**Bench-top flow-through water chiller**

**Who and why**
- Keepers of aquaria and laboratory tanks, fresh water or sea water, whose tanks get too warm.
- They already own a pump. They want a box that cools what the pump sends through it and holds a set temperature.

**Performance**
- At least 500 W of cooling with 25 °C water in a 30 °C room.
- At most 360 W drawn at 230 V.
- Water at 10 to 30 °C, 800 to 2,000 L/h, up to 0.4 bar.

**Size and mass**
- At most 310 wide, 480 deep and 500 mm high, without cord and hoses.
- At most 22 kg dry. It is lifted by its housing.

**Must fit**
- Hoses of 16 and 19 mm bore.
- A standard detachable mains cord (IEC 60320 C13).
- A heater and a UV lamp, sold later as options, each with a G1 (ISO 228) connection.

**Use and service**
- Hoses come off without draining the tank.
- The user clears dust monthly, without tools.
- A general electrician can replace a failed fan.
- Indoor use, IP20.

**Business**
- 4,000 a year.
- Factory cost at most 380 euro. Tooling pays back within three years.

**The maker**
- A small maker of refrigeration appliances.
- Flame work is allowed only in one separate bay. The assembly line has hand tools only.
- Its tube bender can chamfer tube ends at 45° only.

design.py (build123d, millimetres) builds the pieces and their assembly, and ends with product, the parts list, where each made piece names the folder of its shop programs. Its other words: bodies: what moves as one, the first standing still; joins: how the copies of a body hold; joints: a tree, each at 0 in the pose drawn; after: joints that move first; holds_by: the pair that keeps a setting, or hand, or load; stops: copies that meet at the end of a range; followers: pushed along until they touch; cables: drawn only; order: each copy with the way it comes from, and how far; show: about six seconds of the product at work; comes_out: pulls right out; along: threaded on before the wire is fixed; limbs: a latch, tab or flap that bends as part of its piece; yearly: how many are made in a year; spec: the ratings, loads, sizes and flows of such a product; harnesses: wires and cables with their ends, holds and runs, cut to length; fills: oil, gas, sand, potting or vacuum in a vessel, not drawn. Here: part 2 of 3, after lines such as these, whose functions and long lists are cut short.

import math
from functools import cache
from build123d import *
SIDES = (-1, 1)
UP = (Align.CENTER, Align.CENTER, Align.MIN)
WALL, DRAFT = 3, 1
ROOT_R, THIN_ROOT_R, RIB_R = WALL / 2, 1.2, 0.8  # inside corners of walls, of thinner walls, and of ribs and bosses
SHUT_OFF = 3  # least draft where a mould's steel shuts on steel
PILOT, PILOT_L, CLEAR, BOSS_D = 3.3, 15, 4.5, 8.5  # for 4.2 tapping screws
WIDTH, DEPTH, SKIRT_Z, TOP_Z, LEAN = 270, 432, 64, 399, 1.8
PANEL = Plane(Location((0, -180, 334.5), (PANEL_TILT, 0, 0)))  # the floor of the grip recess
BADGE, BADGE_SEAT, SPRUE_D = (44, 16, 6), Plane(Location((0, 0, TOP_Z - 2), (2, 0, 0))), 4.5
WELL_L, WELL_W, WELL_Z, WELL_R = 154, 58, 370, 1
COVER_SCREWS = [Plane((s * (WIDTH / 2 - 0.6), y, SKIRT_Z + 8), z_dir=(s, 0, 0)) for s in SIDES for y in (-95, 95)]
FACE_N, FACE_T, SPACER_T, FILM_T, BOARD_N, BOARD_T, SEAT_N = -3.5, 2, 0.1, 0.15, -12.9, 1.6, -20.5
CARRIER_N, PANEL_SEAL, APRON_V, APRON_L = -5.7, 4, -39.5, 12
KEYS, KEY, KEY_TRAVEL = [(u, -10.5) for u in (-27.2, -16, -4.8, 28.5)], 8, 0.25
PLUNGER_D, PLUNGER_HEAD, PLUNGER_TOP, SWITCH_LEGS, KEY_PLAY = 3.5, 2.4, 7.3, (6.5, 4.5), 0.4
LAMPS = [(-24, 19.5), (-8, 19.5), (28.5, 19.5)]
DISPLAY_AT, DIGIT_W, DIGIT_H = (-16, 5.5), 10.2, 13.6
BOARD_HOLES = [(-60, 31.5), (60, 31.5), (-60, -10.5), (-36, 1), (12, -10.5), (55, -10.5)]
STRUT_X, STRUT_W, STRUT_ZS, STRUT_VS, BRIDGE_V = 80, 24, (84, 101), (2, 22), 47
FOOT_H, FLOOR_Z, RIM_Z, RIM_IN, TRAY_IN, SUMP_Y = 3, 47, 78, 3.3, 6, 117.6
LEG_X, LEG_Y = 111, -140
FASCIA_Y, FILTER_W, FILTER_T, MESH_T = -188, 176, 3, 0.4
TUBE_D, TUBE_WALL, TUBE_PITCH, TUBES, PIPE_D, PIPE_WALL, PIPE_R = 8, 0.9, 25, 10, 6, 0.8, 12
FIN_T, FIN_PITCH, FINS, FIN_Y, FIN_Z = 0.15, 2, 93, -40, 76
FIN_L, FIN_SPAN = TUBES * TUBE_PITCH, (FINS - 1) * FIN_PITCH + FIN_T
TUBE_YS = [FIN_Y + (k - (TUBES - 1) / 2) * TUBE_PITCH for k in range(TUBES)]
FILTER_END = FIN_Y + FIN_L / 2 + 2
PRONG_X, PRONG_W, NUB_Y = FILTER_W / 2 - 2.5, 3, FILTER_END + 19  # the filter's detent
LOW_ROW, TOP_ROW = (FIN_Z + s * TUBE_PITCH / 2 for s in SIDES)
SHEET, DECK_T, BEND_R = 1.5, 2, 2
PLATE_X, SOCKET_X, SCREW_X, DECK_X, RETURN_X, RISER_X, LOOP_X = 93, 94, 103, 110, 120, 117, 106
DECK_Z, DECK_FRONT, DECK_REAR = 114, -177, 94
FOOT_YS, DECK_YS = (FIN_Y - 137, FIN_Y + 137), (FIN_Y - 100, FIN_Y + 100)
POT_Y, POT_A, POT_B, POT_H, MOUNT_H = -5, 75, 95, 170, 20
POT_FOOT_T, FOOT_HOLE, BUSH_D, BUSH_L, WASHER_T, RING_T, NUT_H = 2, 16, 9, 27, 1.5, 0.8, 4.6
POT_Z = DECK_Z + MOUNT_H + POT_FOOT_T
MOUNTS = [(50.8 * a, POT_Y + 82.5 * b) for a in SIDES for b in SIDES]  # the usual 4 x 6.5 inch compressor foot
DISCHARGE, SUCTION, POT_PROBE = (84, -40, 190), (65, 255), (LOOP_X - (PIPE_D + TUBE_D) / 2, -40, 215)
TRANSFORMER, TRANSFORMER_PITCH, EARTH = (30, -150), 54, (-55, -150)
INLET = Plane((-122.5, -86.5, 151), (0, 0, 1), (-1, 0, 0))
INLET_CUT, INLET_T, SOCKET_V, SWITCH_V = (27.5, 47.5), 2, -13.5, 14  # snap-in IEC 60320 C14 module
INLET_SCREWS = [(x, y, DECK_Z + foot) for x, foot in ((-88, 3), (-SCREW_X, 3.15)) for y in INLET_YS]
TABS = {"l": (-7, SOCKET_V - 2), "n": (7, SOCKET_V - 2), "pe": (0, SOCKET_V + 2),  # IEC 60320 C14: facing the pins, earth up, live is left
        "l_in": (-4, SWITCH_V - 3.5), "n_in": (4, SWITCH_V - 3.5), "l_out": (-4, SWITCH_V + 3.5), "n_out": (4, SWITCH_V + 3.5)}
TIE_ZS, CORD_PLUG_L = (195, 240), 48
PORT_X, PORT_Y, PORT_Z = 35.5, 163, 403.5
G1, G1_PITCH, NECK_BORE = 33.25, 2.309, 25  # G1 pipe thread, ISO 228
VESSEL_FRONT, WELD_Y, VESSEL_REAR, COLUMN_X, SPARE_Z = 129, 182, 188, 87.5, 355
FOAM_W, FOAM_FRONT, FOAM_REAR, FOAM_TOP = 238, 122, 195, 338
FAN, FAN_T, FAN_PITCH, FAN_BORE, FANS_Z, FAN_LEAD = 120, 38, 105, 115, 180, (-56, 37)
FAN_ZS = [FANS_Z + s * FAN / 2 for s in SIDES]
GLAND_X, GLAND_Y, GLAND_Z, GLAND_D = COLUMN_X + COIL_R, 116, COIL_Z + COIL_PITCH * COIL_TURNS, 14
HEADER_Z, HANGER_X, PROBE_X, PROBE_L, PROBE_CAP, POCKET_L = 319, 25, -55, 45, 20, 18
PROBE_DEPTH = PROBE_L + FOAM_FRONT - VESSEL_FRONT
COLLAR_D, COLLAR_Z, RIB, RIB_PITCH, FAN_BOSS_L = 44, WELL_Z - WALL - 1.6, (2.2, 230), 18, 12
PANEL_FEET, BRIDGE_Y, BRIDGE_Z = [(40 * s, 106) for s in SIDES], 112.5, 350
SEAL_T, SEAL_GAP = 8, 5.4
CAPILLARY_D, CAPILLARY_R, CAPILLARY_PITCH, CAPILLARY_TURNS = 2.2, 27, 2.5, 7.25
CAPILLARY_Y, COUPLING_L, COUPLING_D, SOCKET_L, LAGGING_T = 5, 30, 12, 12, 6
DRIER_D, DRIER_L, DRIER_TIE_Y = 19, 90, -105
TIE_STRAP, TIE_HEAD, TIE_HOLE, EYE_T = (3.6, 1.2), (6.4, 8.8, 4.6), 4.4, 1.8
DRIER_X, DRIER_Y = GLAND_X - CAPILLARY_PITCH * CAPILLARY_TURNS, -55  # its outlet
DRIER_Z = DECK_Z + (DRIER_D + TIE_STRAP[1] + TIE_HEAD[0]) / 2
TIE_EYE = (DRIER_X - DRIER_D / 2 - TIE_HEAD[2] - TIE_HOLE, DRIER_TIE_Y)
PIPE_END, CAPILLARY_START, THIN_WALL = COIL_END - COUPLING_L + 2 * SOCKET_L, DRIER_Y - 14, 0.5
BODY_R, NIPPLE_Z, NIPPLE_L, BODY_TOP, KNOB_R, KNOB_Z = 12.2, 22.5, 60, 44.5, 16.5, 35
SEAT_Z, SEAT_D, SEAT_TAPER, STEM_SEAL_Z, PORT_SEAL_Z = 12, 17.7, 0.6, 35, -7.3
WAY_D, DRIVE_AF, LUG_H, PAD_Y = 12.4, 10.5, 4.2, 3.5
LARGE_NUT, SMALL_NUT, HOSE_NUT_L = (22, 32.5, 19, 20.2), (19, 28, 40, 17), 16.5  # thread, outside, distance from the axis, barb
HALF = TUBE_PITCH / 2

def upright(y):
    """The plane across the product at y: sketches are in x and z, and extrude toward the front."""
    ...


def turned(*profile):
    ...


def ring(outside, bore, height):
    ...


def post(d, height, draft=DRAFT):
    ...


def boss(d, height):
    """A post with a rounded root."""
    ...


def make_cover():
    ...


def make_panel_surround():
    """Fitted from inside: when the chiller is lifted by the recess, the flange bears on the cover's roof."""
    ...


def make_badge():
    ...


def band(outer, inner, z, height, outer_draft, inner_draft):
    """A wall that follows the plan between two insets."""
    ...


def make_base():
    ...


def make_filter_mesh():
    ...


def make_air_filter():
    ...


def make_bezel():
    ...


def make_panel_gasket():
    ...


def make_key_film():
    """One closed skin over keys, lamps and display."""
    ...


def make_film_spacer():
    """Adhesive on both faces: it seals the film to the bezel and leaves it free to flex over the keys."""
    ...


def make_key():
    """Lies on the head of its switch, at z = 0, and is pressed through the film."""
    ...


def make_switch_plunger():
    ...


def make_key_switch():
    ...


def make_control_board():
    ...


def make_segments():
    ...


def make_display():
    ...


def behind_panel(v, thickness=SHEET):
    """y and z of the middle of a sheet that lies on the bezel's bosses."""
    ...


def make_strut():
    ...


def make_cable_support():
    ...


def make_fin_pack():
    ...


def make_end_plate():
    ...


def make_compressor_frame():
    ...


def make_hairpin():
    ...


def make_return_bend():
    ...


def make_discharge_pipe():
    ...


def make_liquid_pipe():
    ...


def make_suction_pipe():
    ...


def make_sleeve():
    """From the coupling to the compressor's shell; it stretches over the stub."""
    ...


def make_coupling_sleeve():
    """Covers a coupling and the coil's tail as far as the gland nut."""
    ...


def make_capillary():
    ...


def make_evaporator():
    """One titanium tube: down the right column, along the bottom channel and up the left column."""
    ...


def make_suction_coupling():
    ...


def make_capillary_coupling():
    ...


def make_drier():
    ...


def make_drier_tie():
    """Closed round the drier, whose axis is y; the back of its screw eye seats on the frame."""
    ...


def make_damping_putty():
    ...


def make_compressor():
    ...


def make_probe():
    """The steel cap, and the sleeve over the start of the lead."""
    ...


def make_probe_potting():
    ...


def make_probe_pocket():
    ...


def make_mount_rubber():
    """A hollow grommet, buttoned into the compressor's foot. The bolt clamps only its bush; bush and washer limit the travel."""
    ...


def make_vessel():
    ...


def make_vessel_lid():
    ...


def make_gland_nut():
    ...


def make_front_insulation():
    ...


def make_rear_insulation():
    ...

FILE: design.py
def make_air_seal():
    with BuildPart() as seal:  # drawn free; the cover squeezes it by a third
        add(band(WALL + SEAL_GAP - SEAL_T, WALL + SEAL_GAP, SKIRT_Z + 1, 270, LEAN, LEAN))
        with BuildSketch(upright(DEPTH / 2)), Locations((0, FANS_Z)):
            RectangleRounded(FAN + 24, 2 * FAN + 24, 13)
            RectangleRounded(FAN + 4, 2 * FAN + 4, 3, mode=Mode.SUBTRACT)
        extrude(amount=30, mode=Mode.INTERSECT)
        split(bisect_by=Plane.XY.offset(RIM_Z + 1))
    return seal.part


def open_slots(places, angle, width=CLEAR):
    with BuildSketch() as slots:
        with Locations(*[Location(p, angle) for p in places]):
            SlotCenterPoint((10, 0), (0, 0), width)
    return slots.sketch


def make_fan_panel():
    with BuildPart() as panel:
        for y, rim, sill, draft, mode in ((FOAM_FRONT, 0, 0, 0.6, Mode.ADD), (FOAM_FRONT - WALL, 2.5, 3.3, -DRAFT, Mode.SUBTRACT)):
            with BuildSketch(upright(y)) as outline:
                with Locations((0, FLOOR_Z + sill)):
                    for width, top in ((FAN + 18, FOAM_TOP), (30, BRIDGE_Z + 10)):  # plate, and ear for the cable support
                        RectangleRounded(width - 2 * rim, top - FLOOR_Z - rim - sill, 5 - rim, align=(Align.CENTER, Align.MIN))
                fillet(outline.vertices().sort_by_distance((0, FOAM_TOP - rim))[:2], ROOT_R + rim)
            extrude(amount=9, taper=draft, mode=mode)
        fillet(panel.faces().sort_by_distance((0, FOAM_FRONT - WALL, FANS_Z))[0].edges(), ROOT_R)
        with BuildSketch(upright(FOAM_FRONT)), Locations((0, FLOOR_Z + 1.6)):  # foot
            Rectangle(FAN - 6, 3.2)
        extrude(amount=22, taper=0.6)
        with BuildSketch(Plane.XY.offset(FLOOR_Z)):
            add(open_slots(PANEL_FEET, -90))
        extrude(amount=4, mode=Mode.SUBTRACT)
        with Locations(upright(FOAM_FRONT) * Pos(0, BRIDGE_Z)):
            add(Pos(0, 0, WALL) * boss(BOSS_D, FOAM_FRONT - WALL - BRIDGE_Y))
            add(post(CLEAR, FOAM_FRONT - BRIDGE_Y, -0.6), mode=Mode.SUBTRACT)
        with Locations(*[upright(FOAM_FRONT) * Pos(0, z) for z in FAN_ZS]), GridLocations(FAN_PITCH, FAN_PITCH, 2, 2):
            add(Pos(0, 0, WALL) * boss(BOSS_D, FAN_BOSS_L - WALL))  # the fans are screwed on from the rear, and come out that way
            add(post(3, FAN_BOSS_L, -0.6), mode=Mode.SUBTRACT)
        with BuildSketch(upright(FOAM_FRONT)):
            with Locations(*[(0, z) for z in FAN_ZS]):
                Circle(FAN_BORE / 2)
            with Locations(*[(s * HANGER_X, HEADER_Z) for s in SIDES]):
                Circle(CLEAR / 2)
        extrude(amount=WALL, mode=Mode.SUBTRACT)
        with BuildSketch(upright(FOAM_FRONT)):  # notches for the leads of fans and probe
            add(open_slots([(FAN_LEAD[0], z + FAN_LEAD[1]) for z in FAN_ZS], 180, 8))
            add(open_slots([(PROBE_X, HEADER_Z)], 180, 4))
        extrude(amount=10, taper=-DRAFT, mode=Mode.SUBTRACT)
    return panel.part


def make_fan_frame():
    """The standard 120 frame, with holes at 105. Air leaves at z = 0."""
    with BuildPart() as frame:
        with BuildSketch(Plane.XY, Plane.XY.offset(FAN_T - 5)):
            RectangleRounded(FAN, FAN, 6)
            with GridLocations(FAN_PITCH, FAN_PITCH, 2, 2):
                Circle(2.15, mode=Mode.SUBTRACT)
        extrude(amount=5)
        Cylinder(FAN / 2 - 0.2, FAN_T, align=UP)
        Cylinder(FAN_BORE / 2, FAN_T, align=UP, mode=Mode.SUBTRACT)
        Cylinder(32, 5, align=UP)
        with PolarLocations(45, 3, 30):
            Box(28, 5, 5, align=UP)
    return frame.part


def make_fan_rotor():
    with BuildPart() as rotor:
        with Locations((0, 0, 21.4)):
            with PolarLocations(41, 5):
                Box(34, 40, 1.5, rotation=(40, 0, 0))
            Cylinder(FAN_BORE / 2 - 1.5, 32, mode=Mode.INTERSECT)
            Cylinder(32, 32)
    return rotor.part


# ---- Valves and ports

SPIGOT = [(BODY_R - 0.5, -11), (BODY_R, -10.5), (BODY_R, -9.1), (10.6, -8.9), (10.6, -5.7), (BODY_R, -5.5)]  # with its O-ring groove
NIPPLE = Plane((0, 0, NIPPLE_Z), (1, 0, 0), (0, -1, 0))
HOOK_Z, LUG_Z = KNOB_Z + 2, BODY_TOP - LUG_H - 0.3


def seat(gap):
    """The slightly tapered room in which the plug turns."""
    return Pos(0, 0, SEAT_Z) * post(SEAT_D - 2 * gap, BODY_TOP - SEAT_Z, -SEAT_TAPER)


def valve_cores():
    """The seat with its lead-in for pad and O-ring, the way from the port and the way through the nipple."""
    lead_in = turned((0, LUG_Z - 2.5), (9, LUG_Z - 2.5), (9.9, LUG_Z), (10, BODY_TOP), (0, BODY_TOP))
    return (seat(0) + lead_in, turned((0, -11), (8.3, -11), (8.05, SEAT_Z - 4), (6.5, SEAT_Z - 2), (6.5, SEAT_Z), (0, SEAT_Z)),
            NIPPLE * post(WAY_D - 0.2, NIPPLE_L, -0.6))


def stop_lug(z, angle, height, inner_r):
    """A quarter of a ring: one on the body and one under the knob leave half a turn."""
    with BuildPart() as lug:
        with BuildSketch(Plane.XY.offset(z)):
            Circle(BODY_R)
            Circle(inner_r, mode=Mode.SUBTRACT)
            Rectangle(20, 20, rotation=angle, align=Align.MIN, mode=Mode.INTERSECT)
        extrude(amount=height, taper=0.6)
    return lug.part


def make_valve_body():
    bead = HOOK_Z + 0.2
    (large, _, _, large_barb), (small, _, _, small_barb) = ([size / 2 for size in nut] for nut in (LARGE_NUT, SMALL_NUT))
    with BuildPart() as body:
        add(turned((0, -2.2), (11.6, -2.2), (13.2, 2.5), (13.2, 5), (0, 5)))  # two clips, by which the ring nut keeps the valve
        Box(30, 12, 20, mode=Mode.INTERSECT)
        add(turned((0, -11), *SPIGOT, (BODY_R, 8.3), (13.5, 8.3), (13.5, 10), (11.4, 11), (11.4, KNOB_Z - 1), (BODY_R, KNOB_Z), (BODY_R, bead),
                   (13.3, bead), (13.3, bead + 0.6), (BODY_R + 0.2, LUG_Z), (0, LUG_Z)))
        add(stop_lug(LUG_Z, -45, LUG_H, 8))
        with Locations(NIPPLE):  # a thread and a barb each for hoses of 19 x 3 and 16 x 3
            add(turned((0, 0), (9.5, 0), (9.5, 17), (large, 18), (large, 29), (9.3, 30), (9.3, 33), (large_barb, 33.3), (small, 38),
                       (small, 50), (7.9, 51), (7.9, 54), (small_barb, 54.3), (8, NIPPLE_L), (0, NIPPLE_L)))
        add(valve_cores(), mode=Mode.SUBTRACT)
    return body.part


def valve_plug_cores():
    """The way of the water from below, and the knob's socket."""
    with BuildPart() as socket:
        with BuildSketch(Plane.XY.offset(BODY_TOP)):
            RegularPolygon(DRIVE_AF / 2, 6, major_radius=False)
        extrude(amount=-12.5, taper=0.6)
    return Pos(0, 0, SEAT_Z) * post(WAY_D + 0.5, 17.5, 0.6), socket.part


def pad_bed():
    with BuildPart() as bed:
        with Locations((0, 0, NIPPLE_Z)):
            add(turned((7.5, -8.5), (9.35, -8.7), (9.55, 8.7), (7.5, 8.5)))
        split(bisect_by=upright(PAD_Y), keep=Keep.BOTTOM)
    return bed.part


def make_seal_pad():
    """Only a narrow lip round the nipple's way touches the seat, so that the knob turns more easily than the valve swivels."""
    with BuildPart() as lip:
        with BuildSketch(NIPPLE):
            RectangleRounded(WAY_D + 2.8, WAY_D + 3.2, 5.5)
            RectangleRounded(WAY_D + 1, WAY_D + 0.8, 4.5, mode=Mode.SUBTRACT)
        extrude(amount=-12)
    with BuildPart() as pad:
        Cylinder(8.6, BODY_TOP, align=UP)
        add(lip.part)
        add(pad_bed(), mode=Mode.INTERSECT)
    return pad.part


def make_valve_plug():
    with BuildPart() as plug:
        add(seat(0.15))
        with Locations((0, 0, STEM_SEAL_Z)):
            add(turned((7.5, -1.25), (10, -1.6), (10, 1.6), (7.5, 1.25)), mode=Mode.SUBTRACT)
        add([*valve_plug_cores(), NIPPLE * post(WAY_D - 0.2, 10, -DRAFT), pad_bed()], mode=Mode.SUBTRACT)
    return plug.part


def knob_windows():
    with BuildPart() as windows:
        with Locations((0, 0, HOOK_Z)):
            add(turned((12.55, 0), (13.75, 0), (13.95, 15), (12.55 - 15 * math.tan(math.radians(SHUT_OFF)), 15)))
        with BuildSketch(Plane.XY.offset(HOOK_Z)), PolarLocations(13, 3, 90):
            Rectangle(6, 5.1)
        extrude(amount=15, taper=-SHUT_OFF, mode=Mode.INTERSECT)
    return windows.part


def make_knob():
    with BuildPart() as hooks:
        add(turned((13.7, KNOB_Z), (14.5, KNOB_Z), (14.5, HOOK_Z), (12.6, HOOK_Z), (12.6, HOOK_Z - 0.5)))
        with BuildSketch(), PolarLocations(13, 3, 90):
            Rectangle(6, 5)
        extrude(amount=BODY_TOP, mode=Mode.INTERSECT)
    with BuildPart() as knob:
        with BuildSketch(Plane.XZ) as profile:
            with BuildLine():
                Polyline((0, BODY_TOP + 3), (0, BODY_TOP), (13.55, BODY_TOP), (13.7, KNOB_Z), (KNOB_R, KNOB_Z), (KNOB_R - 0.25, BODY_TOP + 1.5))
                TangentArc((0, BODY_TOP + 3), (KNOB_R - 0.25, BODY_TOP + 1.5), tangent=(1, 0))
            make_face()
            fillet(profile.vertices().sort_by(Axis.X)[-2], 1.5)
        revolve(axis=Axis.Z)
        with Locations((0, 0, KNOB_Z + 2)), PolarLocations(KNOB_R + 3, 9, 30):
            add(post(8, 16, -DRAFT), mode=Mode.SUBTRACT)
        with BuildSketch(Plane.XY.offset(BODY_TOP)):  # drives the plug
            RegularPolygon(DRIVE_AF / 2 - 0.1, 6, major_radius=False)
        extrude(amount=-7, taper=0.6)
        with Locations((0, 0, BODY_TOP)):
            add(post(7, -7, -DRAFT), mode=Mode.SUBTRACT)
        add([stop_lug(BODY_TOP, 225, -LUG_H, 9.4), hooks.part])
        add(knob_windows(), mode=Mode.SUBTRACT)
    return knob.part


def make_ring_nut():
    with BuildPart() as rib:
        with BuildSketch(Plane.XZ):
            with BuildLine():
                Polyline((14.5, 7.9), (14.5, 5), (18, -1), (18, -13), (20.9, -13), (20.6, -2))
                RadiusArc((14.5, 7.9), (20.6, -2), 12)
            make_face()
        extrude(amount=1.2, both=True)
        with BuildSketch(Plane.YZ):
            Polygon((-1.1, -13), (1.1, -13), (0.75, 8), (-0.75, 8), align=None)
        extrude(amount=25, mode=Mode.INTERSECT)
    with BuildPart() as nut:
        with BuildSketch(Plane.XZ):
            with BuildLine():
                Polyline((14.2, 8), (12.4, 8), (12.4, 5), (13.4, 5), (13.5, 3.5), (15, 0), (G1 / 2, 0), (G1 / 2, -16),
                         (21.1, -16), (21, -13), (19.5, -13), (19.2, -2))
                RadiusArc((14.2, 8), (19.2, -2), 13.5)
            make_face()
        revolve(axis=Axis.Z)
        with PolarLocations(0, 16):
            add(rib.part)
    return nut.part


def make_cover_nut():
    with BuildPart() as nut:
        add(turned((G1 / 2, 0), (28, 0), (27.9, 2.2), (21.5, 3.4), (20.4, 4.5), (20.2, 13), (G1 / 2, 13)))
        with Locations((0, 0, 2)), PolarLocations(20.3, 8):
            add(post(3, 11))
    return nut.part


def make_cover_gasket():
    return ring(COLLAR_D, G1 - 1.25, 2)


def hose_nut(thread, outside, _, barb):
    """Screwed outward, its cone squeezes the hose's wall on the barb."""
    r = outside / 2
    with BuildPart() as nut:
        add(turned((thread / 2, 0), (r - 1, 0), (r - 0.3, 1), (r, HOSE_NUT_L), (barb / 2 + 3.1, HOSE_NUT_L), (barb / 2 + 1.8, 6), (thread / 2, 4.5)))
        with PolarLocations(r + 4, 10):
            add(post(10, HOSE_NUT_L), mode=Mode.SUBTRACT)
    return nut.part


def make_large_hose_nut():
    return hose_nut(*LARGE_NUT)


def make_small_hose_nut():
    return hose_nut(*SMALL_NUT)


def plug_core():
    return turned((0, -11), (8.4, -11), (8.2, 5), (0, 5))


def make_port_plug():
    with BuildPart() as plug:
        add(turned((0, -11), *SPIGOT, (BODY_R, -0.2), (13.3, 0), (13.3, 1.4), (11, 1.7), (11, 3.1), (13.3, 3.4), (13.3, 4.8), (11, 5.3),
                   (10, 7.2), (1.4, 8), (0, 8)))
        add(plug_core(), mode=Mode.SUBTRACT)
    return plug.part


# ---- Mains parts and standard parts

def inlet_screw_holes():
    return [INLET.location.inverse() * Pos(x, y, DECK_Z) * post(CLEAR + 0.2, 3.5) for x, y, _ in INLET_SCREWS]


def make_inlet_support():
    """In the inlet's frame: x is up, z points out of the product."""
    low = DECK_Z - INLET.origin.Z
    with BuildPart() as support:
        with BuildSketch(), Locations((24, 0)):
            Rectangle(80, 70, align=(Align.MAX, Align.CENTER))
        extrude(amount=-42, taper=0.5)
        split(bisect_by=Plane.YZ.offset(low))
        with BuildSketch(Plane.XY.offset(-INLET_T)), Locations((low + 3.3, 0)):
            Rectangle(70, 64, align=(Align.MIN, Align.CENTER))
        extrude(amount=-42, taper=-0.5, mode=Mode.SUBTRACT)
        with BuildSketch(Plane.XZ):  # the sides fall away as gussets
            Polygon((25, -5), (low + 5, -43), (25, -43), align=None)
        extrude(amount=40, both=True, mode=Mode.SUBTRACT)
        Box(*INLET_CUT, 2 * INLET_T, mode=Mode.SUBTRACT)
        add(inlet_screw_holes(), mode=Mode.SUBTRACT)
    return support.part


def coupler_outline(gap):
    """IEC 60320 C13 and C14."""
    w, h = 12.3 - gap, 8.3 - gap
    with BuildSketch() as outline, Locations((0, SOCKET_V)):
        Polygon((-w, -h), (w, -h), (w, h - 5), (w - 5, h), (5 - w, h), (-w, h - 5), align=None)
    return outline.sketch


def make_inlet():
    with BuildPart() as inlet:
        with BuildSketch():
            RectangleRounded(31, 51.5, 2)
        extrude(amount=3)
        with BuildSketch():
            RectangleRounded(INLET_CUT[0] - 0.4, INLET_CUT[1] - 0.4, 2)
        extrude(amount=-24)
        with BuildSketch(Plane.XY.offset(3)):
            add(coupler_outline(0))
        extrude(amount=-16.5, mode=Mode.SUBTRACT)
        with Locations(*[(*TABS[k], -14) for k in ("l", "n", "pe")]):
            Box(2, 4, 15.5, align=UP)
        with Locations(*[(*at, -24) for at in TABS.values()]):
            Box(0.8, 4.8, 16)
        with Locations((0, SWITCH_V, 3)):
            Box(19.2, 13, 18, mode=Mode.SUBTRACT)
        with BuildSketch(Plane.XZ):  # snaps
            x = INLET_CUT[0] / 2
            Polygon((x - 0.5, -INLET_T - 7), (x + 0.8, -INLET_T - 0.1), (x - 0.5, -INLET_T - 0.1), align=None)
            mirror(about=Plane.YZ)
        extrude(amount=4, both=True)
        with BuildSketch(Plane.XY.offset(3)):  # fuse drawer
            Rectangle(24, 8)
            Rectangle(23, 7, mode=Mode.SUBTRACT)
        extrude(amount=-1.5, mode=Mode.SUBTRACT)
    return inlet.part


def make_rocker():
    with BuildPart() as rocker:
        with BuildSketch(Plane.XZ):
            Polygon((-8.8, 3.2), (-8.2, -3), (8.2, -3), (8.8, 3.2), (0, 1.8), align=None)
        extrude(amount=6.3, both=True)
    return rocker.part


def make_cord_plug():
    with BuildPart() as plug:
        with BuildSketch(Plane.XY.offset(3)):
            add(coupler_outline(0.3))
            with Locations(*[TABS[k] for k in ("l", "n", "pe")]):
                Rectangle(1.95, 4, mode=Mode.SUBTRACT)
        extrude(amount=-16)
        for sections in (((3, 25, 18), (24, 24, 17)), ((24, 16, 13), (42, 13, 11), (CORD_PLUG_L, 9, 8))):  # body, then bend guard
            for z, w, h in sections:
                with BuildSketch(Plane((0, SOCKET_V, z))):
                    RectangleRounded(w, h, 3)
            loft(ruled=True)
        for k in range(4):  # the guard's ribs
            with BuildSketch(Plane((0, SOCKET_V, 26.5 + 4 * k))):
                RectangleRounded(16.6 - 0.65 * k, 13.8 - 0.45 * k, 3.4)
            extrude(amount=2.5)
    return plug.part


def make_transformer():
    with BuildPart() as transformer:
        with BuildSketch():
            SlotOverall(TRANSFORMER_PITCH + 12, 16)
            with GridLocations(TRANSFORMER_PITCH, 1, 2, 1):
                Circle(CLEAR / 2, mode=Mode.SUBTRACT)
        extrude(amount=1)
        Box(43, 17, 37, align=UP)
        with Locations((0, 0, 6)):
            Box(27, 34, 25, align=UP)
    return transformer.part


def pan_screw(d, length, point):
    head = round(0.95 * d, 1)
    with BuildPart() as screw:
        add(turned((0, -length), (d / 2 - point / 2, -length), (d / 2, point - length), (d / 2, 0), (head, 0), (head, 0.45 * d), (0.65 * head, 0.8 * d), (0, 0.8 * d)))
        with Locations((0, 0, 0.8 * d)), PolarLocations(0, 2, 0, 180):
            Box(d, 0.2 * d, 0.8 * d, mode=Mode.SUBTRACT)
    return screw.part


def make_mount_bolt():
    with BuildPart() as bolt:
        with BuildSketch():
            RegularPolygon(5, 6, major_radius=False)
        extrude(amount=4)
        add(post(6, -40, 0))
    return bolt.part


def make_mount_nut():
    with BuildPart() as nut:
        with BuildSketch():
            RegularPolygon(5, 6, major_radius=False)
        extrude(amount=5.2)
        add(Pos(0, 0, 5.2) * post(9.4, 1.8, 21))
        Hole(3)
    return nut.part


def make_nut():
    with BuildPart() as nut:
        with BuildSketch():
            RegularPolygon(3.5, 6, major_radius=False)
        extrude(amount=NUT_H)
        Cylinder(5, 0.8, align=UP)
        Hole(2)
    return nut.part


def o_ring(bore, cord):
    with BuildPart() as seal:
        Torus((bore + cord) / 2, cord / 2)
    return seal.part


def make_lamp():
    with BuildPart() as lamp:  # with its spacer and without its leads
        add(turned((0, 0), (1.9, 0), (1.9, 4.5), (1.5, 4.5), (1.5, 9), (0, 9)))
        fillet(lamp.edges().sort_by(Axis.Z)[-1], 1.4)
    return lamp.part


def made(name, material, finish, **more):
    return {name: {"folder": name.lower().replace(" ", "_"), "material": material, "finish": finish, **more}}


def unit(name, sold_as, material, finish, grams, **more):
    return {name: {"bought": sold_as, "material": material, "finish": finish, "grams": grams, **more}}


def thread(male, d, pitch, start, end):
    start, end = ([0, 0, p] if isinstance(p, (int, float)) else p for p in (start, end))
    return {"male": male, "d": d, "pitch": pitch, "from": start, "to": end}


def copies(name, last, first=1):
    return [f"{name}-{k}" for k in range(first, last + 1)]


def put(what, way=None, travel=0, **more):
    return {"put": [what] if isinstance(what, str) else what, **({"from": list(way), "travel": travel} if way else {}), **more}


def header(ref):
    return {"board": "Control board-1", "ref": ref, "keyed": "its use is printed beside the header"}


def terminal(on, by, at, out, row=(1, 0, 0), **more):
    return {"on": on, "by": by, "at": tuple(at), "out": out, "row": row, **more}


def tabs(*names):
    return {name: terminal("Mains inlet-1", "spade 4.8", INLET.from_local_coords((*TABS[name], -25)), (1, 0, 0), (0, 1, 0)) for name in names}


def tie(on, at, along):
    return {"tie": on, "at": at, "along": along}


def strut_ties(k, x):
    return {name: tie(f"Strut-{k}", (x, DECK_FRONT + 3.5, z), (0, 0, 1)) for name, z in zip(("low", "high"), TIE_ZS)}


def mains_pair(live, start, end, size, amps):
    return [[live, f"{start}.1", f"{end}.1", f"{size} brown", amps], ["N", f"{start}.2", f"{end}.2", f"{size} blue", amps]]


def probe_lead(net):
    return [{"kind": "2x0.14 cable", "d": 3, "from": "board", "to": "probe", "cores": [[net, "1", "1", "white", 0.001], ["GND", "2", "2", "black", 0.001]]}]


if __name__ == "__main__":
    ports = [Pos(s * PORT_X, PORT_Y, PORT_Z) for s in SIDES]
    spares = [Pos(s * COLUMN_X, PORT_Y, SPARE_Z) for s in SIDES]
    glands = [upright(GLAND_Y) * Pos(s * GLAND_X, GLAND_Z) for s in SIDES]
    fans = [upright(FOAM_FRONT + FAN_T) * Pos(0, z) for z in FAN_ZS]
    fan_holes = [fan * hole for fan in fans for hole in GridLocations(FAN_PITCH, FAN_PITCH, 2, 2)]
    mounts = [Pos(x, y, DECK_Z) for x, y in MOUNTS]
    flipped, well = Rot(180, 0, 0), upright(VESSEL_FRONT + PROBE_DEPTH) * Pos(PROBE_X, HEADER_Z)
    couplings = [upright(PIPE_END - SOCKET_L) * Pos(s * GLAND_X, GLAND_Z) * flipped for s in SIDES]
    short_seats = [*[Pos(s * SCREW_X, y, DECK_Z) for s in SIDES for y in DECK_YS],
                   *[Pos(at) for at in INLET_SCREWS],
                   *[Pos(TRANSFORMER[0] + s * TRANSFORMER_PITCH / 2, TRANSFORMER[1], DECK_Z + 1) for s in SIDES],
                   *[upright(DECK_FRONT - DECK_T) * Pos(s * STRUT_X, z) for s in SIDES for z in STRUT_ZS],
                   Pos(*TIE_EYE, DECK_Z + EYE_T)]
    long_seats = [*[Pos(s * SCREW_X, y, FLOOR_Z + SHEET) for s in SIDES for y in FOOT_YS],
                  *[Pos(x, y, FLOOR_Z + WALL) for x, y in PANEL_FEET],
                  *[upright(FOAM_FRONT - WALL) * Pos(s * HANGER_X, HEADER_Z) for s in SIDES],
                  *[PANEL * Pos(s * STRUT_X, v, SEAT_N - DECK_T) * flipped for s in SIDES for v in STRUT_VS],
                  PANEL * Pos(0, BRIDGE_V, SEAT_N - SHEET) * flipped,
                  upright(FOAM_FRONT) * Pos(0, BRIDGE_Z) * flipped,
                  *COVER_SCREWS]
    hairpin, return_bend, end_plate, strut = make_hairpin(), make_return_bend(), make_end_plate(), make_strut()
    valve_body, valve_plug, knob, ring_nut = make_valve_body(), make_valve_plug(), make_knob(), make_ring_nut()
    large_nut, small_nut, cover_nut, gland_nut = make_large_hose_nut(), make_small_hose_nut(), make_cover_nut(), make_gland_nut()
    screw, sheet_screw, board_screw = pan_screw(4.2, 16, 3.3), pan_screw(4.2, 9.5, 3.3), pan_screw(2.9, 9.5, 2.3)
    fan_screw, nut = pan_screw(3.9, 50, 3.1), make_nut()
    assembly = Compound(children=[
        make_base(),  # Base-1
        *[Pos(s * x, y, FOOT_H) * post(16, -FOOT_H, 23) for s in SIDES for x, y in ((LEG_X + 1, LEG_Y), (LEG_X - 11, PORT_Y))],  # Foot
        make_air_filter(),  # Air filter-1
        make_filter_mesh(),  # Filter mesh-1
        make_cover(),  # Cover-1
        PANEL * make_panel_surround(),  # Panel surround-1
        BADGE_SEAT * make_badge(),  # Badge-1
        Plane.YZ.offset(-FIN_SPAN / 2) * Pos(FIN_Y, FIN_Z) * make_fin_pack(),  # Fin pack-1
        *[Pos(0, FIN_Y) * Rot(0, 0, a) * end_plate for a in (180, 0)],  # End plate
        *[Pos(0, y + HALF, z) * hairpin for z in (LOW_ROW, TOP_ROW) for y in TUBE_YS[::2]],  # Hairpin
        *[Pos(0, y + HALF, z) * return_bend for z in (LOW_ROW, TOP_ROW) for y in TUBE_YS[1:-1:2]],  # Return bend
        Pos(0, TUBE_YS[-1], FIN_Z) * Rot(90, 0, 0) * return_bend,  # Return bend-9
        make_compressor_frame(),  # Compressor frame-1
        *[place * make_mount_rubber() for place in mounts],  # Mount rubber
        *[place * ring(BUSH_D, 6.4, BUSH_L) for place in mounts],  # Mount bush
        *[place * Pos(0, 0, -DECK_T) * flipped * make_mount_bolt() for place in mounts],  # Mount bolt
        *[place * Pos(0, 0, BUSH_L) * ring(20, 6.4, WASHER_T) for place in mounts],  # Mount washer
        *[place * Pos(0, 0, BUSH_L + WASHER_T) * make_mount_nut() for place in mounts],  # Mount nut
        make_compressor(),  # Compressor-1
        make_discharge_pipe(),  # Discharge pipe-1
        Pos(POT_PROBE) * make_probe_pocket(),  # Probe pocket-1
        make_liquid_pipe(),  # Liquid pipe-1
        upright(DRIER_Y) * Pos(DRIER_X, DRIER_Z) * make_drier(),  # Filter drier-1
        Plane((DRIER_X, DRIER_TIE_Y, DRIER_Z), (0, 0, 1), (1, 0, 0)) * make_drier_tie(),  # Drier tie-1
        Pos((DRIER_X + GLAND_X) / 2, CAPILLARY_Y, DECK_Z) * make_damping_putty(),  # Damping putty-1
        make_capillary(),  # Capillary-1
        make_suction_pipe(),  # Suction pipe-1
        make_sleeve(),  # Suction sleeve-1
        couplings[1] * make_capillary_coupling(),  # Capillary coupling-1
        couplings[0] * make_suction_coupling(),  # Suction coupling-1
        *[place * make_coupling_sleeve() for place in couplings],  # Coupling sleeve
        make_evaporator(),  # Evaporator-1
        make_vessel(),  # Vessel-1
        make_vessel_lid(),  # Vessel lid-1
        *[place * Pos(0, 0, -1.3) * o_ring(4.6, 2) for place in glands],  # Gland O-ring
        *[place * gland_nut for place in glands],  # Gland nut
        make_front_insulation(),  # Front insulation-1
        make_rear_insulation(),  # Rear insulation-1
        make_air_seal(),  # Air seal-1
        make_fan_panel(),  # Fan panel-1
        *[place * make_fan_frame() for place in fans],  # Fan frame
        *[place * make_fan_rotor() for place in fans],  # Fan rotor
        *[place * flipped * fan_screw for place in fan_holes],  # Fan screw
        Pos(*EARTH, DECK_Z - DECK_T) * flipped * pan_screw(4, 20, 0.5),  # Earth stud-1
        *[Pos(*EARTH, DECK_Z + k * NUT_H + rings * RING_T) * nut for k, rings in enumerate((0, 1, 3))],  # Nut
        *[place * screw for place in long_seats],  # Screw
        *[place * sheet_screw for place in short_seats],  # Sheet screw
        *[place * make_port_plug() for place in spares],  # Port plug
        *[place * Pos(0, 0, PORT_SEAL_Z) * o_ring(20.5, 2.5) for place in ports + spares],  # Port O-ring
        *[place * ring_nut for place in ports + spares],  # Ring nut
        *[place * Pos(0, 0, COLLAR_Z - PORT_Z) * make_cover_gasket() for place in ports],  # Cover gasket
        *[place * Pos(0, 0, WELL_Z - PORT_Z) * cover_nut for place in ports],  # Cover nut
        *[place * valve_body for place in ports],  # Valve body
        *[place * valve_plug for place in ports],  # Valve plug
        *[place * knob for place in ports],  # Knob
        *[place * Pos(0, 0, STEM_SEAL_Z) * o_ring(14.5, 2) for place in ports],  # Stem O-ring
        *[place * make_seal_pad() for place in ports],  # Seal pad
        *[place * NIPPLE.offset(LARGE_NUT[2]).location * large_nut for place in ports],  # Large hose nut
        *[place * NIPPLE.offset(SMALL_NUT[2]).location * small_nut for place in ports],  # Small hose nut
        *[Pos(s * STRUT_X, 0) * strut for s in SIDES],  # Strut
        make_cable_support(),  # Cable support-1
        PANEL * make_bezel(),  # Bezel-1
        PANEL.offset(CARRIER_N) * make_panel_gasket(),  # Panel gasket-1
        PANEL.offset(FACE_N) * make_film_spacer(),  # Film spacer-1
        PANEL.offset(FACE_N + SPACER_T) * make_key_film(),  # Key film-1
        *[PANEL * Pos(u, v, BOARD_N + PLUNGER_TOP) * make_key() for u, v in KEYS],  # Key
        PANEL.offset(BOARD_N - BOARD_T) * make_control_board(),  # Control board-1
        *[PANEL * Pos(u, v, BOARD_N - BOARD_T) * flipped * board_screw for u, v in BOARD_HOLES],  # Board screw
        *[PANEL * Pos(u, v, BOARD_N) * make_key_switch() for u, v in KEYS],  # Key switch
        *[PANEL * Pos(u, v, BOARD_N) * make_switch_plunger() for u, v in KEYS],  # Switch plunger
        PANEL * Pos(*DISPLAY_AT, BOARD_N) * make_display(),  # Display-1
        PANEL * Pos(*DISPLAY_AT, BOARD_N) * make_segments(),  # LED segments-1
        PANEL * Pos(*LAMPS[0], BOARD_N) * make_lamp(),  # Heating LED-1
        PANEL * Pos(*LAMPS[1], BOARD_N) * make_lamp(),  # Cooling LED-1
        PANEL * Pos(*LAMPS[2], BOARD_N) * make_lamp(),  # UV pilot LED-1
        Pos(*TRANSFORMER, DECK_Z) * make_transformer(),  # Transformer-1
        *[place * make_probe() for place in (well, Pos(POT_PROBE))],  # Probe
        well * make_probe_potting(),  # Probe potting-1
        INLET * make_inlet_support(),  # Inlet support-1
        INLET * make_inlet(),  # Mains inlet-1
        INLET * Pos(0, SWITCH_V, 2) * Rot(0, 9, 0) * make_rocker(),  # Switch rocker-1
        INLET * make_cord_plug(),  # Cord plug-1
    ])

WHITE, DARK, BLACK, ZINC = "#e8eaec plastic", "#212b33 plastic", "#16191d plastic", "zinc steel"
GALVANISED = "galvanised steel DX51D"
ABOVE, BELOW, LEFT, RIGHT, FRONT, REAR = (0, 0, 1), (0, 0, -1), (-1, 0, 0), (1, 0, 0), (0, -1, 0), (0, 1, 0)
OUT, IN = tuple(PANEL.z_dir), tuple(-PANEL.z_dir)
VALVES = (("inlet", 1, -PORT_X), ("outlet", 2, PORT_X))
PRONGS = (("left prong", -1), ("right prong", 1))
CORD = INLET.from_local_coords((0, SOCKET_V, CORD_PLUG_L))
SHUT, RUN_BACK, UNSCREWED, KEY_NAMES = -180, -480, 14 * 360, ("down key", "set key", "up key", "UV key")
FAN_UNIT = "mains axial fan 120 x 120 x 38, 230 V, 20 W, 160 m3/h"
INLET_UNIT = "IEC appliance inlet with switch and fuse, C14, 10 A, snap-in, 2 mm"  # a 5 x 20 fuse lies in its drawer
MOUNT_UNIT = "compressor mounting grommet for a 16 mm foot hole, 40 Shore A, with steel bush for M6"
COUPLING_UNIT = "lock-ring refrigerant tube connector {} to 5 mm, 50 bar, with two steel rings, support insert and anaerobic sealant"
KEY_UNIT = "tactile switch 6 x 6 x 7.3, through-hole, square head, 1.6 N"
DISPLAY_UNIT = "three-digit seven-segment LED display, green, 10 mm, common cathode, on a spacer"

product = {
    "name": "Flow-through water chiller",
    "yearly": 4000,
    "pieces": {
        **made("Base", "ABS V0", DARK), **made("Air filter", "ABS", DARK), **made("Cover", "ABS V0", WHITE),
        **made("Panel surround", "ABS V0", WHITE), **made("Badge", "PET", "#8fb0c6 plastic"),
        **made("Fin pack", "aluminium 1050-H14", "aluminium"), **made("End plate", GALVANISED, ZINC),
        **made("Compressor frame", GALVANISED, ZINC), **made("Strut", GALVANISED, ZINC), **made("Cable support", GALVANISED, ZINC),
        **made("Hairpin", "copper", "copper"), **made("Return bend", "copper", "copper"), **made("Discharge pipe", "copper", "copper"),
        **made("Liquid pipe", "copper", "copper"), **made("Suction pipe", "copper", "copper"), **made("Capillary", "copper", "copper", flexible=True),

        **made("Evaporator", "titanium grade 2", "titanium"), **made("Probe pocket", "copper", "copper"),
        **made("Vessel", "PP", BLACK, threads=[
            *[thread(True, G1, G1_PITCH, [s * x, PORT_Y, top], [s * x, PORT_Y, top - length])
              for s in SIDES for x, top, length in ((PORT_X, PORT_Z, 34), (COLUMN_X, SPARE_Z, 19))],
            *[thread(True, GLAND_D, 1.5, [s * GLAND_X, GLAND_Y, GLAND_Z], [s * GLAND_X, VESSEL_FRONT, GLAND_Z]) for s in SIDES]]),
        **made("Vessel lid", "PP", BLACK), **made("Gland nut", "PP", BLACK, threads=[thread(False, GLAND_D, 1.5, -9, 0)]),
        **made("Front insulation", "foam", "white"), **made("Rear insulation", "foam", "white"),  # steam-moulded polystyrene beads
        **made("Fan panel", "ABS V0", DARK), **made("Inlet support", "ABS V0", DARK),
        **made("Port plug", "PP", DARK), **made("Ring nut", "PP", BLACK, threads=[thread(False, G1, G1_PITCH, -16, 0)]),
        **made("Cover gasket", "rubber EPDM", "black rubber"), **made("Cover nut", "PP", BLACK, threads=[thread(False, G1, G1_PITCH, 0, 13)]),
        **made("Valve body", "PP", DARK, threads=[
            thread(True, d, 1.5, [0, -at - 10, NIPPLE_Z], [0, 1 - at, NIPPLE_Z]) for d, _, at, _ in (LARGE_NUT, SMALL_NUT)]),
        **made("Valve plug", "ABS", DARK), **made("Seal pad", "rubber EPDM", "black rubber"), **made("Knob", "PP", DARK),
        **made("Large hose nut", "PP", DARK, threads=[thread(False, LARGE_NUT[0], 1.5, 0, 4.5)]),
        **made("Small hose nut", "PP", DARK, threads=[thread(False, SMALL_NUT[0], 1.5, 0, 4.5)]),
        **made("Bezel", "ABS V0", "#08090b plastic"), **made("Panel gasket", "foam", "black"),
        **made("Key film", "PET", "clear", flexible=True), **made("Film spacer", "PET", "#20262f plastic"),
        **made("Key", "ABS", "#262b33 plastic"), **made("Control board", "FR4", "green"),
        **unit("Compressor", "hermetic piston compressor R134a, 1/5 hp, 230 V, 270 W, with starter and overload cut-out", "steel with copper stubs", "black paint", 9500),
        **unit("Filter drier", "refrigerant filter drier 15 g, 19 x 90", "copper", "copper", 35),
        **unit("Suction sleeve", "pipe insulation 8 x 6, slit", "foam", "black", 11), **unit("Air seal", "self-adhesive foam tape 10 x 8", "foam", "dark grey", 2),
        **unit("Coupling sleeve", "pipe insulation 12 x 6, slit", "foam", "black", 1, flexible=True),
        **unit("Capillary coupling", COUPLING_UNIT.format(CAPILLARY_D), "brass", "brass", 24),
        **unit("Suction coupling", COUPLING_UNIT.format(TUBE_D), "brass", "brass", 20),
        **unit("Drier tie", "nylon cable tie 3.6 x 150 with screw eye M4, 180 N, closed round 19 mm", "pa66", "natural white nylon", 0.81),
        **unit("Damping putty", "butyl damping putty, 8 g", "butyl rubber", "black rubber", 8),
        **unit("Filter mesh", "woven air filter mesh, 60% open", "polyester fabric", "dark grey", 4),
        **unit("Fan frame", FAN_UNIT, "die-cast aluminium", "black paint", 341),
        **unit("Fan rotor", FAN_UNIT, "steel hub with PA6 blades", "dark grey plastic", 209),
        **unit("Mount washer", "large or penny washer M6, 20 x 1.5, zinc steel", "mild steel", ZINC, 3.32),
        **unit("Mount rubber", MOUNT_UNIT, "rubber NR", "black", 7), **unit("Mount bush", MOUNT_UNIT, "mild steel", ZINC, 6.7),
        **unit("Nut", "serrated flange nut M4, class 8, zinc plated", "steel, class 8", ZINC, 1.46, threads=[thread(False, 4, 0.7, 0, NUT_H)]),
        **unit("Mains inlet", INLET_UNIT, "PA6", "black plastic", 27), **unit("Switch rocker", INLET_UNIT, "PC", "black plastic", 1.5),
        **unit("Cord plug", "mains cord 3 x 0.75 with moulded C13 connector", "PVC", "black plastic", 40),
        **unit("Transformer", "safety transformer 230 V to 7.5 V, 4 VA, with leads and thermal fuse", "steel", ZINC, 170),
        **unit("Probe", "NTC thermistor probe 10k, 6 x 20, with sleeved silicone lead", "stainless steel 304", "stainless steel", 4),
        **unit("Probe potting", "heat-conducting silicone potting resin, 1 W/m K", "silicone", "grey", 0.8),
        **unit("Display", DISPLAY_UNIT, "epoxy", "#8e9492 plastic", 3), **unit("LED segments", DISPLAY_UNIT, "epoxy", "#74f01c plastic", 0.2),
        **unit("Key switch", KEY_UNIT, "PA6", "black plastic", 0.25), **unit("Switch plunger", KEY_UNIT, "POM", "grey plastic", 0.055),
        **unit("Heating LED", "red LED, 3 mm, on a spacer", "epoxy", "#e0604c plastic", 0.2),
        **unit("Cooling LED", "blue LED, 3 mm, on a spacer", "epoxy", "#4888c0 plastic", 0.2),
        **unit("UV pilot LED", "green LED, 3 mm, on a spacer", "epoxy", "#e0f4c8 plastic", 0.2),
        **{name: {"bought": size} for name, size in {
            "Foot": "FOOT 16x3", "Screw": "TAPPING 4.2x16", "Sheet screw": "TAPPING 4.2x9.5", "Board screw": "TAPPING 2.9x9.5", "Fan screw": "TAPPING 3.9x50",
            "Mount bolt": "ISO4017 M6x40", "Mount nut": "ISO7040 M6", "Earth stud": "ISO7045 M4x20", "Gland O-ring": "ORING 4.6x2",
            "Port O-ring": "ORING 20.5x2.5", "Stem O-ring": "ORING 14.5x2"}.items()},
    },
    "bodies": {
        "frame": ["Base-1"], "filter": ["Air filter-1", "Filter mesh-1"], "rocker": ["Switch rocker-1"],
        "lower fan": ["Fan rotor-1"], "upper fan": ["Fan rotor-2"],
        **{name: [f"Key-{k}", f"Switch plunger-{k}"] for k, name in enumerate(KEY_NAMES, 1)},  # a key only lies on its plunger
        **{f"{side} knob": [f"{name}-{k}" for name in ("Knob", "Valve plug", "Stem O-ring", "Seal pad")] for side, k, _ in VALVES},
        **{f"{side} body": [f"Valve body-{k}", f"Port O-ring-{k}"] for side, k, _ in VALVES},
        **{f"{side} {size} nut": [f"{size.title()} hose nut-{k}"] for side, k, _ in VALVES for size in ("small", "large")},
    },
    "joins": [
        *[[foot, "Base-1", "glue"] for foot in copies("Foot", 4)],
        ["Air filter-1", "Filter mesh-1", "overmould"], ["Cover-1", "Base-1", "snap"],
        ["Panel surround-1", "Cover-1", "glue"], ["Badge-1", "Cover-1", "glue"],
        ["Key film-1", "Film spacer-1", "glue"], ["Film spacer-1", "Bezel-1", "glue"], ["Panel gasket-1", "Bezel-1", "glue"],
        *[[grommet, "Compressor-1", "snap"] for grommet in copies("Mount rubber", 4)],
        *[[hairpin, other, "crimp"] for hairpin in copies("Hairpin", 10)
          for other in ("Fin pack-1", "End plate-1", "End plate-2")],  # the tubes are expanded from inside, and drawn so
        *[[a, b, "solder"] for a, b in (  # all brazed by torch
            *[(f"Return bend-{4 * row + k}", f"Hairpin-{5 * row + k + end}") for row in (0, 1) for k in range(1, 5) for end in (0, 1)],
            ("Return bend-9", "Hairpin-5"), ("Return bend-9", "Hairpin-10"), ("Discharge pipe-1", "Compressor-1"), ("Discharge pipe-1", "Hairpin-6"),
            ("Liquid pipe-1", "Hairpin-1"), ("Liquid pipe-1", "Filter drier-1"), ("Capillary-1", "Filter drier-1"), ("Suction pipe-1", "Compressor-1"),
            ("Probe pocket-1", "Discharge pipe-1"))],
        *[join for k, (name, line) in enumerate((("Suction coupling-1", "Suction pipe-1"), ("Capillary coupling-1", "Capillary-1")), 1)
          for join in ([name, line, "crimp"], [name, "Evaporator-1", "crimp"], [f"Coupling sleeve-{k}", name, "glue"])],
        ["Drier tie-1", "Filter drier-1", "tie"], ["Damping putty-1", "Compressor frame-1", "glue"], ["Damping putty-1", "Capillary-1", "glue"],
        ["Suction sleeve-1", "Suction pipe-1", "glue"], ["Air seal-1", "Rear insulation-1", "glue"],
        ["Vessel lid-1", "Vessel-1", "weld"],  # on a hot plate; the bead that melts away is left off
        ["Front insulation-1", "Rear insulation-1", "glue"],
        ["Probe potting-1", "Probe-1", "glue"], ["Probe-2", "Probe pocket-1", "glue"],  # the same resin fills the copper pocket
        *[[f"{name}-{k}", f"Valve body-{k}", "snap"] for name in ("Ring nut", "Knob") for k in (1, 2)],
        ["Mains inlet-1", "Inlet support-1", "snap"],
        ["Cord plug-1", "Mains inlet-1", "press"],  # its contact springs hold it, and a hand pulls it out
        *[[copy, "Control board-1", "solder"] for copy in ("Display-1", "Heating LED-1", "Cooling LED-1", "UV pilot LED-1", *copies("Key switch", 4))],
    ],
    "joints": [
        # A valve alone swivels all round; its range ends where the nipple meets the other valve
        *[{"name": f"{side} swivel", "type": "hinge", "on": "frame", "moves": f"{side} body", "at": [x, PORT_Y, PORT_Z + PORT_SEAL_Z],
           "axis": ABOVE if x > 0 else BELOW, "range": [-58, 256], "holds_by": [f"Port O-ring-{k}", "Vessel-1"]} for side, k, x in VALVES],
        *[{"name": f"{side} valve", "type": "hinge", "on": f"{side} body", "moves": f"{side} knob", "at": [x, PORT_Y, PORT_Z + BODY_TOP - 8],
           "axis": ABOVE, "range": [SHUT, 0], "holds_by": [f"Seal pad-{k}", f"Valve body-{k}"]} for side, k, x in VALVES],
        # A hose nut leaves its thread after seven turns and is slid the rest of the way
        *[{"name": f"{side} {size} nut", "type": "screw", "on": f"{side} body", "moves": f"{side} {size} nut", "at": [x, PORT_Y - nut[2], PORT_Z + NIPPLE_Z],
           "axis": FRONT, "pitch": 1.5, "range": [RUN_BACK, UNSCREWED], "comes_out": True, "after": after}
          for side, _, x in VALVES for size, nut, after in (("small", SMALL_NUT, {}), ("large", LARGE_NUT, {f"{side} small nut": UNSCREWED}))],
        *[{"name": name, "type": "hinge", "on": "frame", "moves": name, "at": [0, FOAM_FRONT + FAN_T, z], "axis": FRONT}
          for name, z in zip(("lower fan", "upper fan"), FAN_ZS)],
        *[{"name": name, "type": "slide", "on": "frame", "moves": name, "at": tuple(PANEL.from_local_coords((*at, FACE_N))), "axis": IN, "range": [0, KEY_TRAVEL]}
          for name, at in zip(KEY_NAMES, KEYS)],
        {"name": "filter", "type": "slide", "on": "frame", "moves": "filter", "at": [0, FIN_Y, FLOOR_Z + 1], "axis": FRONT, "range": [0, 300], "comes_out": True,
         "holds_by": ["Air filter-1", "Base-1"]},
        {"name": "switch", "type": "hinge", "on": "frame", "moves": "rocker", "at": tuple(INLET.from_local_coords((0, SWITCH_V, 2))), "axis": REAR, "range": [-18, 0]},
    ],
    "limbs": [{"name": name, "of": "Air filter-1", "at": [s * PRONG_X, FILTER_END, FLOOR_Z], "axis": [0, 0, -s], "range": [0, 3],
               "box": [[s * PRONG_X - 4, FILTER_END + 0.5, FLOOR_Z - 1], [s * PRONG_X + 4, NUB_Y + 3, FLOOR_Z + FILTER_T + 1]]} for name, s in PRONGS],
    "followers": [{"joint": name, "between": ["Air filter-1", "Base-1"], "toward": -1} for name, _ in PRONGS],
    "stops": [
        *[{"joint": f"{side} valve", "at": at, "between": [f"Knob-{k}", f"Valve body-{k}"]} for side, k, _ in VALVES for at in (SHUT, 0)],
        {"joint": "filter", "at": 0, "between": ["Air filter-1", "Base-1"]},
    ],
    "fills": [{"in": "Vessel-1", "of": "water", "litres": 1.5}],  # the R134a in compressor and pipes is not listed
    "harnesses": [  # J5 and J6 stay empty: heater and UV lamp are options
        {"name": "Cord", "after": "Cord plug-1",
         "ends": {"plug": terminal("Mains inlet-1", "C13", CORD, LEFT, ABOVE, drawn="Cord plug-1"), "wall": {"by": "open", "at": (-150, 215, 3.2), "out": FRONT}},
         "runs": [{"via": ["plug", 372, (-186, -86, 150), (-168, -45, 140), (-150, 15, 110), (-150, 140, 8), "wall"], "dressed": True}],
         "cables": [{"kind": "3x0.75 mains cord", "d": 6, "from": "plug", "to": "wall", "amps": 1.9}]},
        *[{"name": f"{net} link", "after": "Mains inlet-1", "ends": tabs(tab, f"{tab}_in"), "runs": [[tab, 40, f"{tab}_in"]],
           "wires": [[f"{net}_IN", f"{tab}.1", f"{tab}_in.1", f"0.75 mm2 {colour}", 1.9]]} for net, tab, colour in (("L", "l", "brown"), ("N", "n", "blue"))],
        {"name": "Earth", "after": "Mains inlet-1", "ends": {**tabs("pe"), "stud": terminal("Earth stud-1", "ring M4", (*EARTH, DECK_Z + NUT_H), REAR, ABOVE)},
         "runs": [["pe", 85, "stud"]], "wires": [["PE", "pe.1", "stud.1", "1 mm2 green-yellow"]]},
        {"name": "Mains", "after": "@panel", "ends": {**tabs("l_out", "n_out"), "board": header("J1")}, "holds": strut_ties(1, -STRUT_X),
         "runs": [["n_out", 140, "low"], ["l_out", 145, "low", 47, "high", 55, "board"]],
         "wires": [["L", "l_out.1", "board.1", "0.75 mm2 brown", 1.9], ["N", "n_out.1", "board.2", "0.75 mm2 blue", 1.9]]},
        {"name": "Compressor", "after": "@panel",
         "ends": {"board": header("J3"), "motor": terminal("Compressor-1", "lead", (-15, POT_Y - POT_B - 25, POT_Z + 50), FRONT, pitch=3),  # tabs under its cover
                  "stud": terminal("Earth stud-1", "ring M4", (*EARTH, DECK_Z + 2 * NUT_H + RING_T), RIGHT, ABOVE)},
         "runs": [["board", 130, "motor"], ["motor", 105, "stud"]],
         "wires": [*mains_pair("L_COOL", "board", "motor", "0.75 mm2", 1.6), ["PE", "motor.3", "stud.1", "1 mm2 green-yellow"]]},
        {"name": "Fans", "after": "@panel",
         "ends": {"board": header("J4"), "stud": terminal("Earth stud-1", "ring M4", (*EARTH, DECK_Z + 2 * NUT_H + 2 * RING_T), (-1, 1, 0), ABOVE),
                  **{name: terminal(f"Fan frame-{k + 1}", "lead", (FAN_LEAD[0], FOAM_FRONT, FAN_ZS[k] + FAN_LEAD[1]), FRONT)
                     for k, name in enumerate(("lower", "upper"))}},
         "holds": {"front": tie("Suction sleeve-1", (13 - GLAND_X, -29, GLAND_Z - 6), (0, 1, 1)), "rear": tie("Suction sleeve-1", (13 - GLAND_X, 45, GLAND_Z), REAR),
                   "deck": {"by": "tape", "on": "Compressor frame-1", "at": (-70, -72, DECK_Z + 2.5), "along": (-1, 1, 0)},
                   "leg": tie("Suction sleeve-1", (8 - GLAND_X, -45, 238), ABOVE),
                   "wall": {"by": "tape", "on": "Fan panel-1", "at": (-FAN / 2, FOAM_FRONT - WALL - 2, FAN_ZS[1] - 32), "along": BELOW}},
         "runs": [["board", 175, "front", 80, "rear", 95, "upper"], ["rear", 145, "wall", 60, "lower"], ["stud", 75, "deck", 145, "leg", 70, "front"]],
         "wires": [wire for fan in ("lower", "upper") for wire in (  # leads and earth ring are taken at one corner of each frame
             *mains_pair("L_COOL", "board", fan, "AWG22", 0.13), ["PE", "stud.1", f"{fan}.3", "0.75 mm2 green-yellow"])]},
        {"name": "Primary", "after": "@panel", "holds": strut_ties(2, STRUT_X + 4),
         "ends": {"board": header("J2"), "coil": terminal("Transformer-1", "lead", (TRANSFORMER[0], TRANSFORMER[1] - 13, DECK_Z + 31), ABOVE)},
         "runs": [["coil", 85, "low", 47, "high", 60, "board"]], "wires": mains_pair("L", "board", "coil", "AWG22", 0.03)},
        {"name": "Secondary", "after": "@panel", "holds": {"strut": tie("Strut-2", (STRUT_X - 5, DECK_FRONT + 3.5, sum(TIE_ZS) / 2), ABOVE)},
         "ends": {"board": header("J7"), "coil": terminal("Transformer-1", "lead", (TRANSFORMER[0], TRANSFORMER[1] + 13, DECK_Z + 31), ABOVE)},
         "runs": [{"via": ["coil", 105, "strut", 115, "board"], "cover": "sleeve"}],
         "wires": [[f"AC{k}", f"coil.{k}", f"board.{k}", "AWG24 red", 0.3] for k in (1, 2)]},
        {"name": "Water probe", "after": "@panel",
         "ends": {"board": header("J8"), "probe": terminal("Probe-1", "lead", (PROBE_X, FOAM_FRONT, HEADER_Z), FRONT)},
         "holds": {name: tie("Cable support-1", (0, y, behind_panel(BRIDGE_V + 13)[1] - 2.5), REAR) for name, y in (("front", -70), ("rear", 45))},
         "runs": [["board", 85, "front", 120, "rear", 115, "probe"]], "cables": probe_lead("WATER")},
        {"name": "Compressor probe", "after": "@panel",
         "ends": {"board": header("J9"), "probe": terminal("Probe-2", "lead", Vector(POT_PROBE) + (0, 0, PROBE_L), ABOVE)},
         "holds": {"support": tie("Cable support-1", (6, -50, behind_panel(BRIDGE_V + 13)[1] - 2.5), REAR)},
         "runs": [["board", 105, "support", 170, "probe"]], "cables": probe_lead("DISCHARGE")},
    ],
    "order": [
        put("Base-1"), put(copies("Foot", 4), BELOW, 10),
        {"group": "exchanger", "steps": [
            put("Vessel-1"), put("Evaporator-1", REAR, 100), put("Vessel lid-1", REAR, 10),
            put(copies("Gland O-ring", 2), FRONT, 35), put(copies("Gland nut", 2), FRONT, 45),
            put("Front insulation-1", FRONT, 80), put("Rear insulation-1", REAR, 30), put("Air seal-1", REAR, 10),
            *[step for k in (1, 2) for step in (
                {"group": f"plug {k}", "steps": [put(f"Port plug-{k}"), put(f"Port O-ring-{k + 2}", BELOW, 10)]}, put(f"@plug {k}", ABOVE, 15))],
            put(copies("Ring nut", 4, 3), ABOVE, 30), put("Probe-1", FRONT, 50), put("Probe potting-1", in_place="poured"),
            put("Fan panel-1", FRONT, 10), put(copies("Screw", 8, 7), FRONT, 18),
            *[put([f"Fan frame-{k}", f"Fan rotor-{k}"], REAR, 90) for k in (1, 2)], put(copies("Fan screw", 8), REAR, 100)]},
        put("@exchanger", ABOVE, 80), put(copies("Screw", 6, 5), ABOVE, 20),
        {"group": "compressor", "steps": [put("Compressor-1"), put(copies("Mount rubber", 4), BELOW, 10), put(copies("Mount bush", 4), BELOW, 30)]},
        {"group": "deck", "steps": [
            put("Compressor frame-1"), put("Earth stud-1", BELOW, 25), put("Nut-1", ABOVE, 20), put("@compressor", ABOVE, 30), put(copies("Mount bolt", 4), BELOW, 45),
            *[put(copies(name, k + 1, k), path=[[0, 0, lift], [40 * s, 0, 0]]) for name, lift in (("Mount washer", 11.5), ("Mount nut", 10)) for s, k in zip(SIDES, (1, 3))]]},
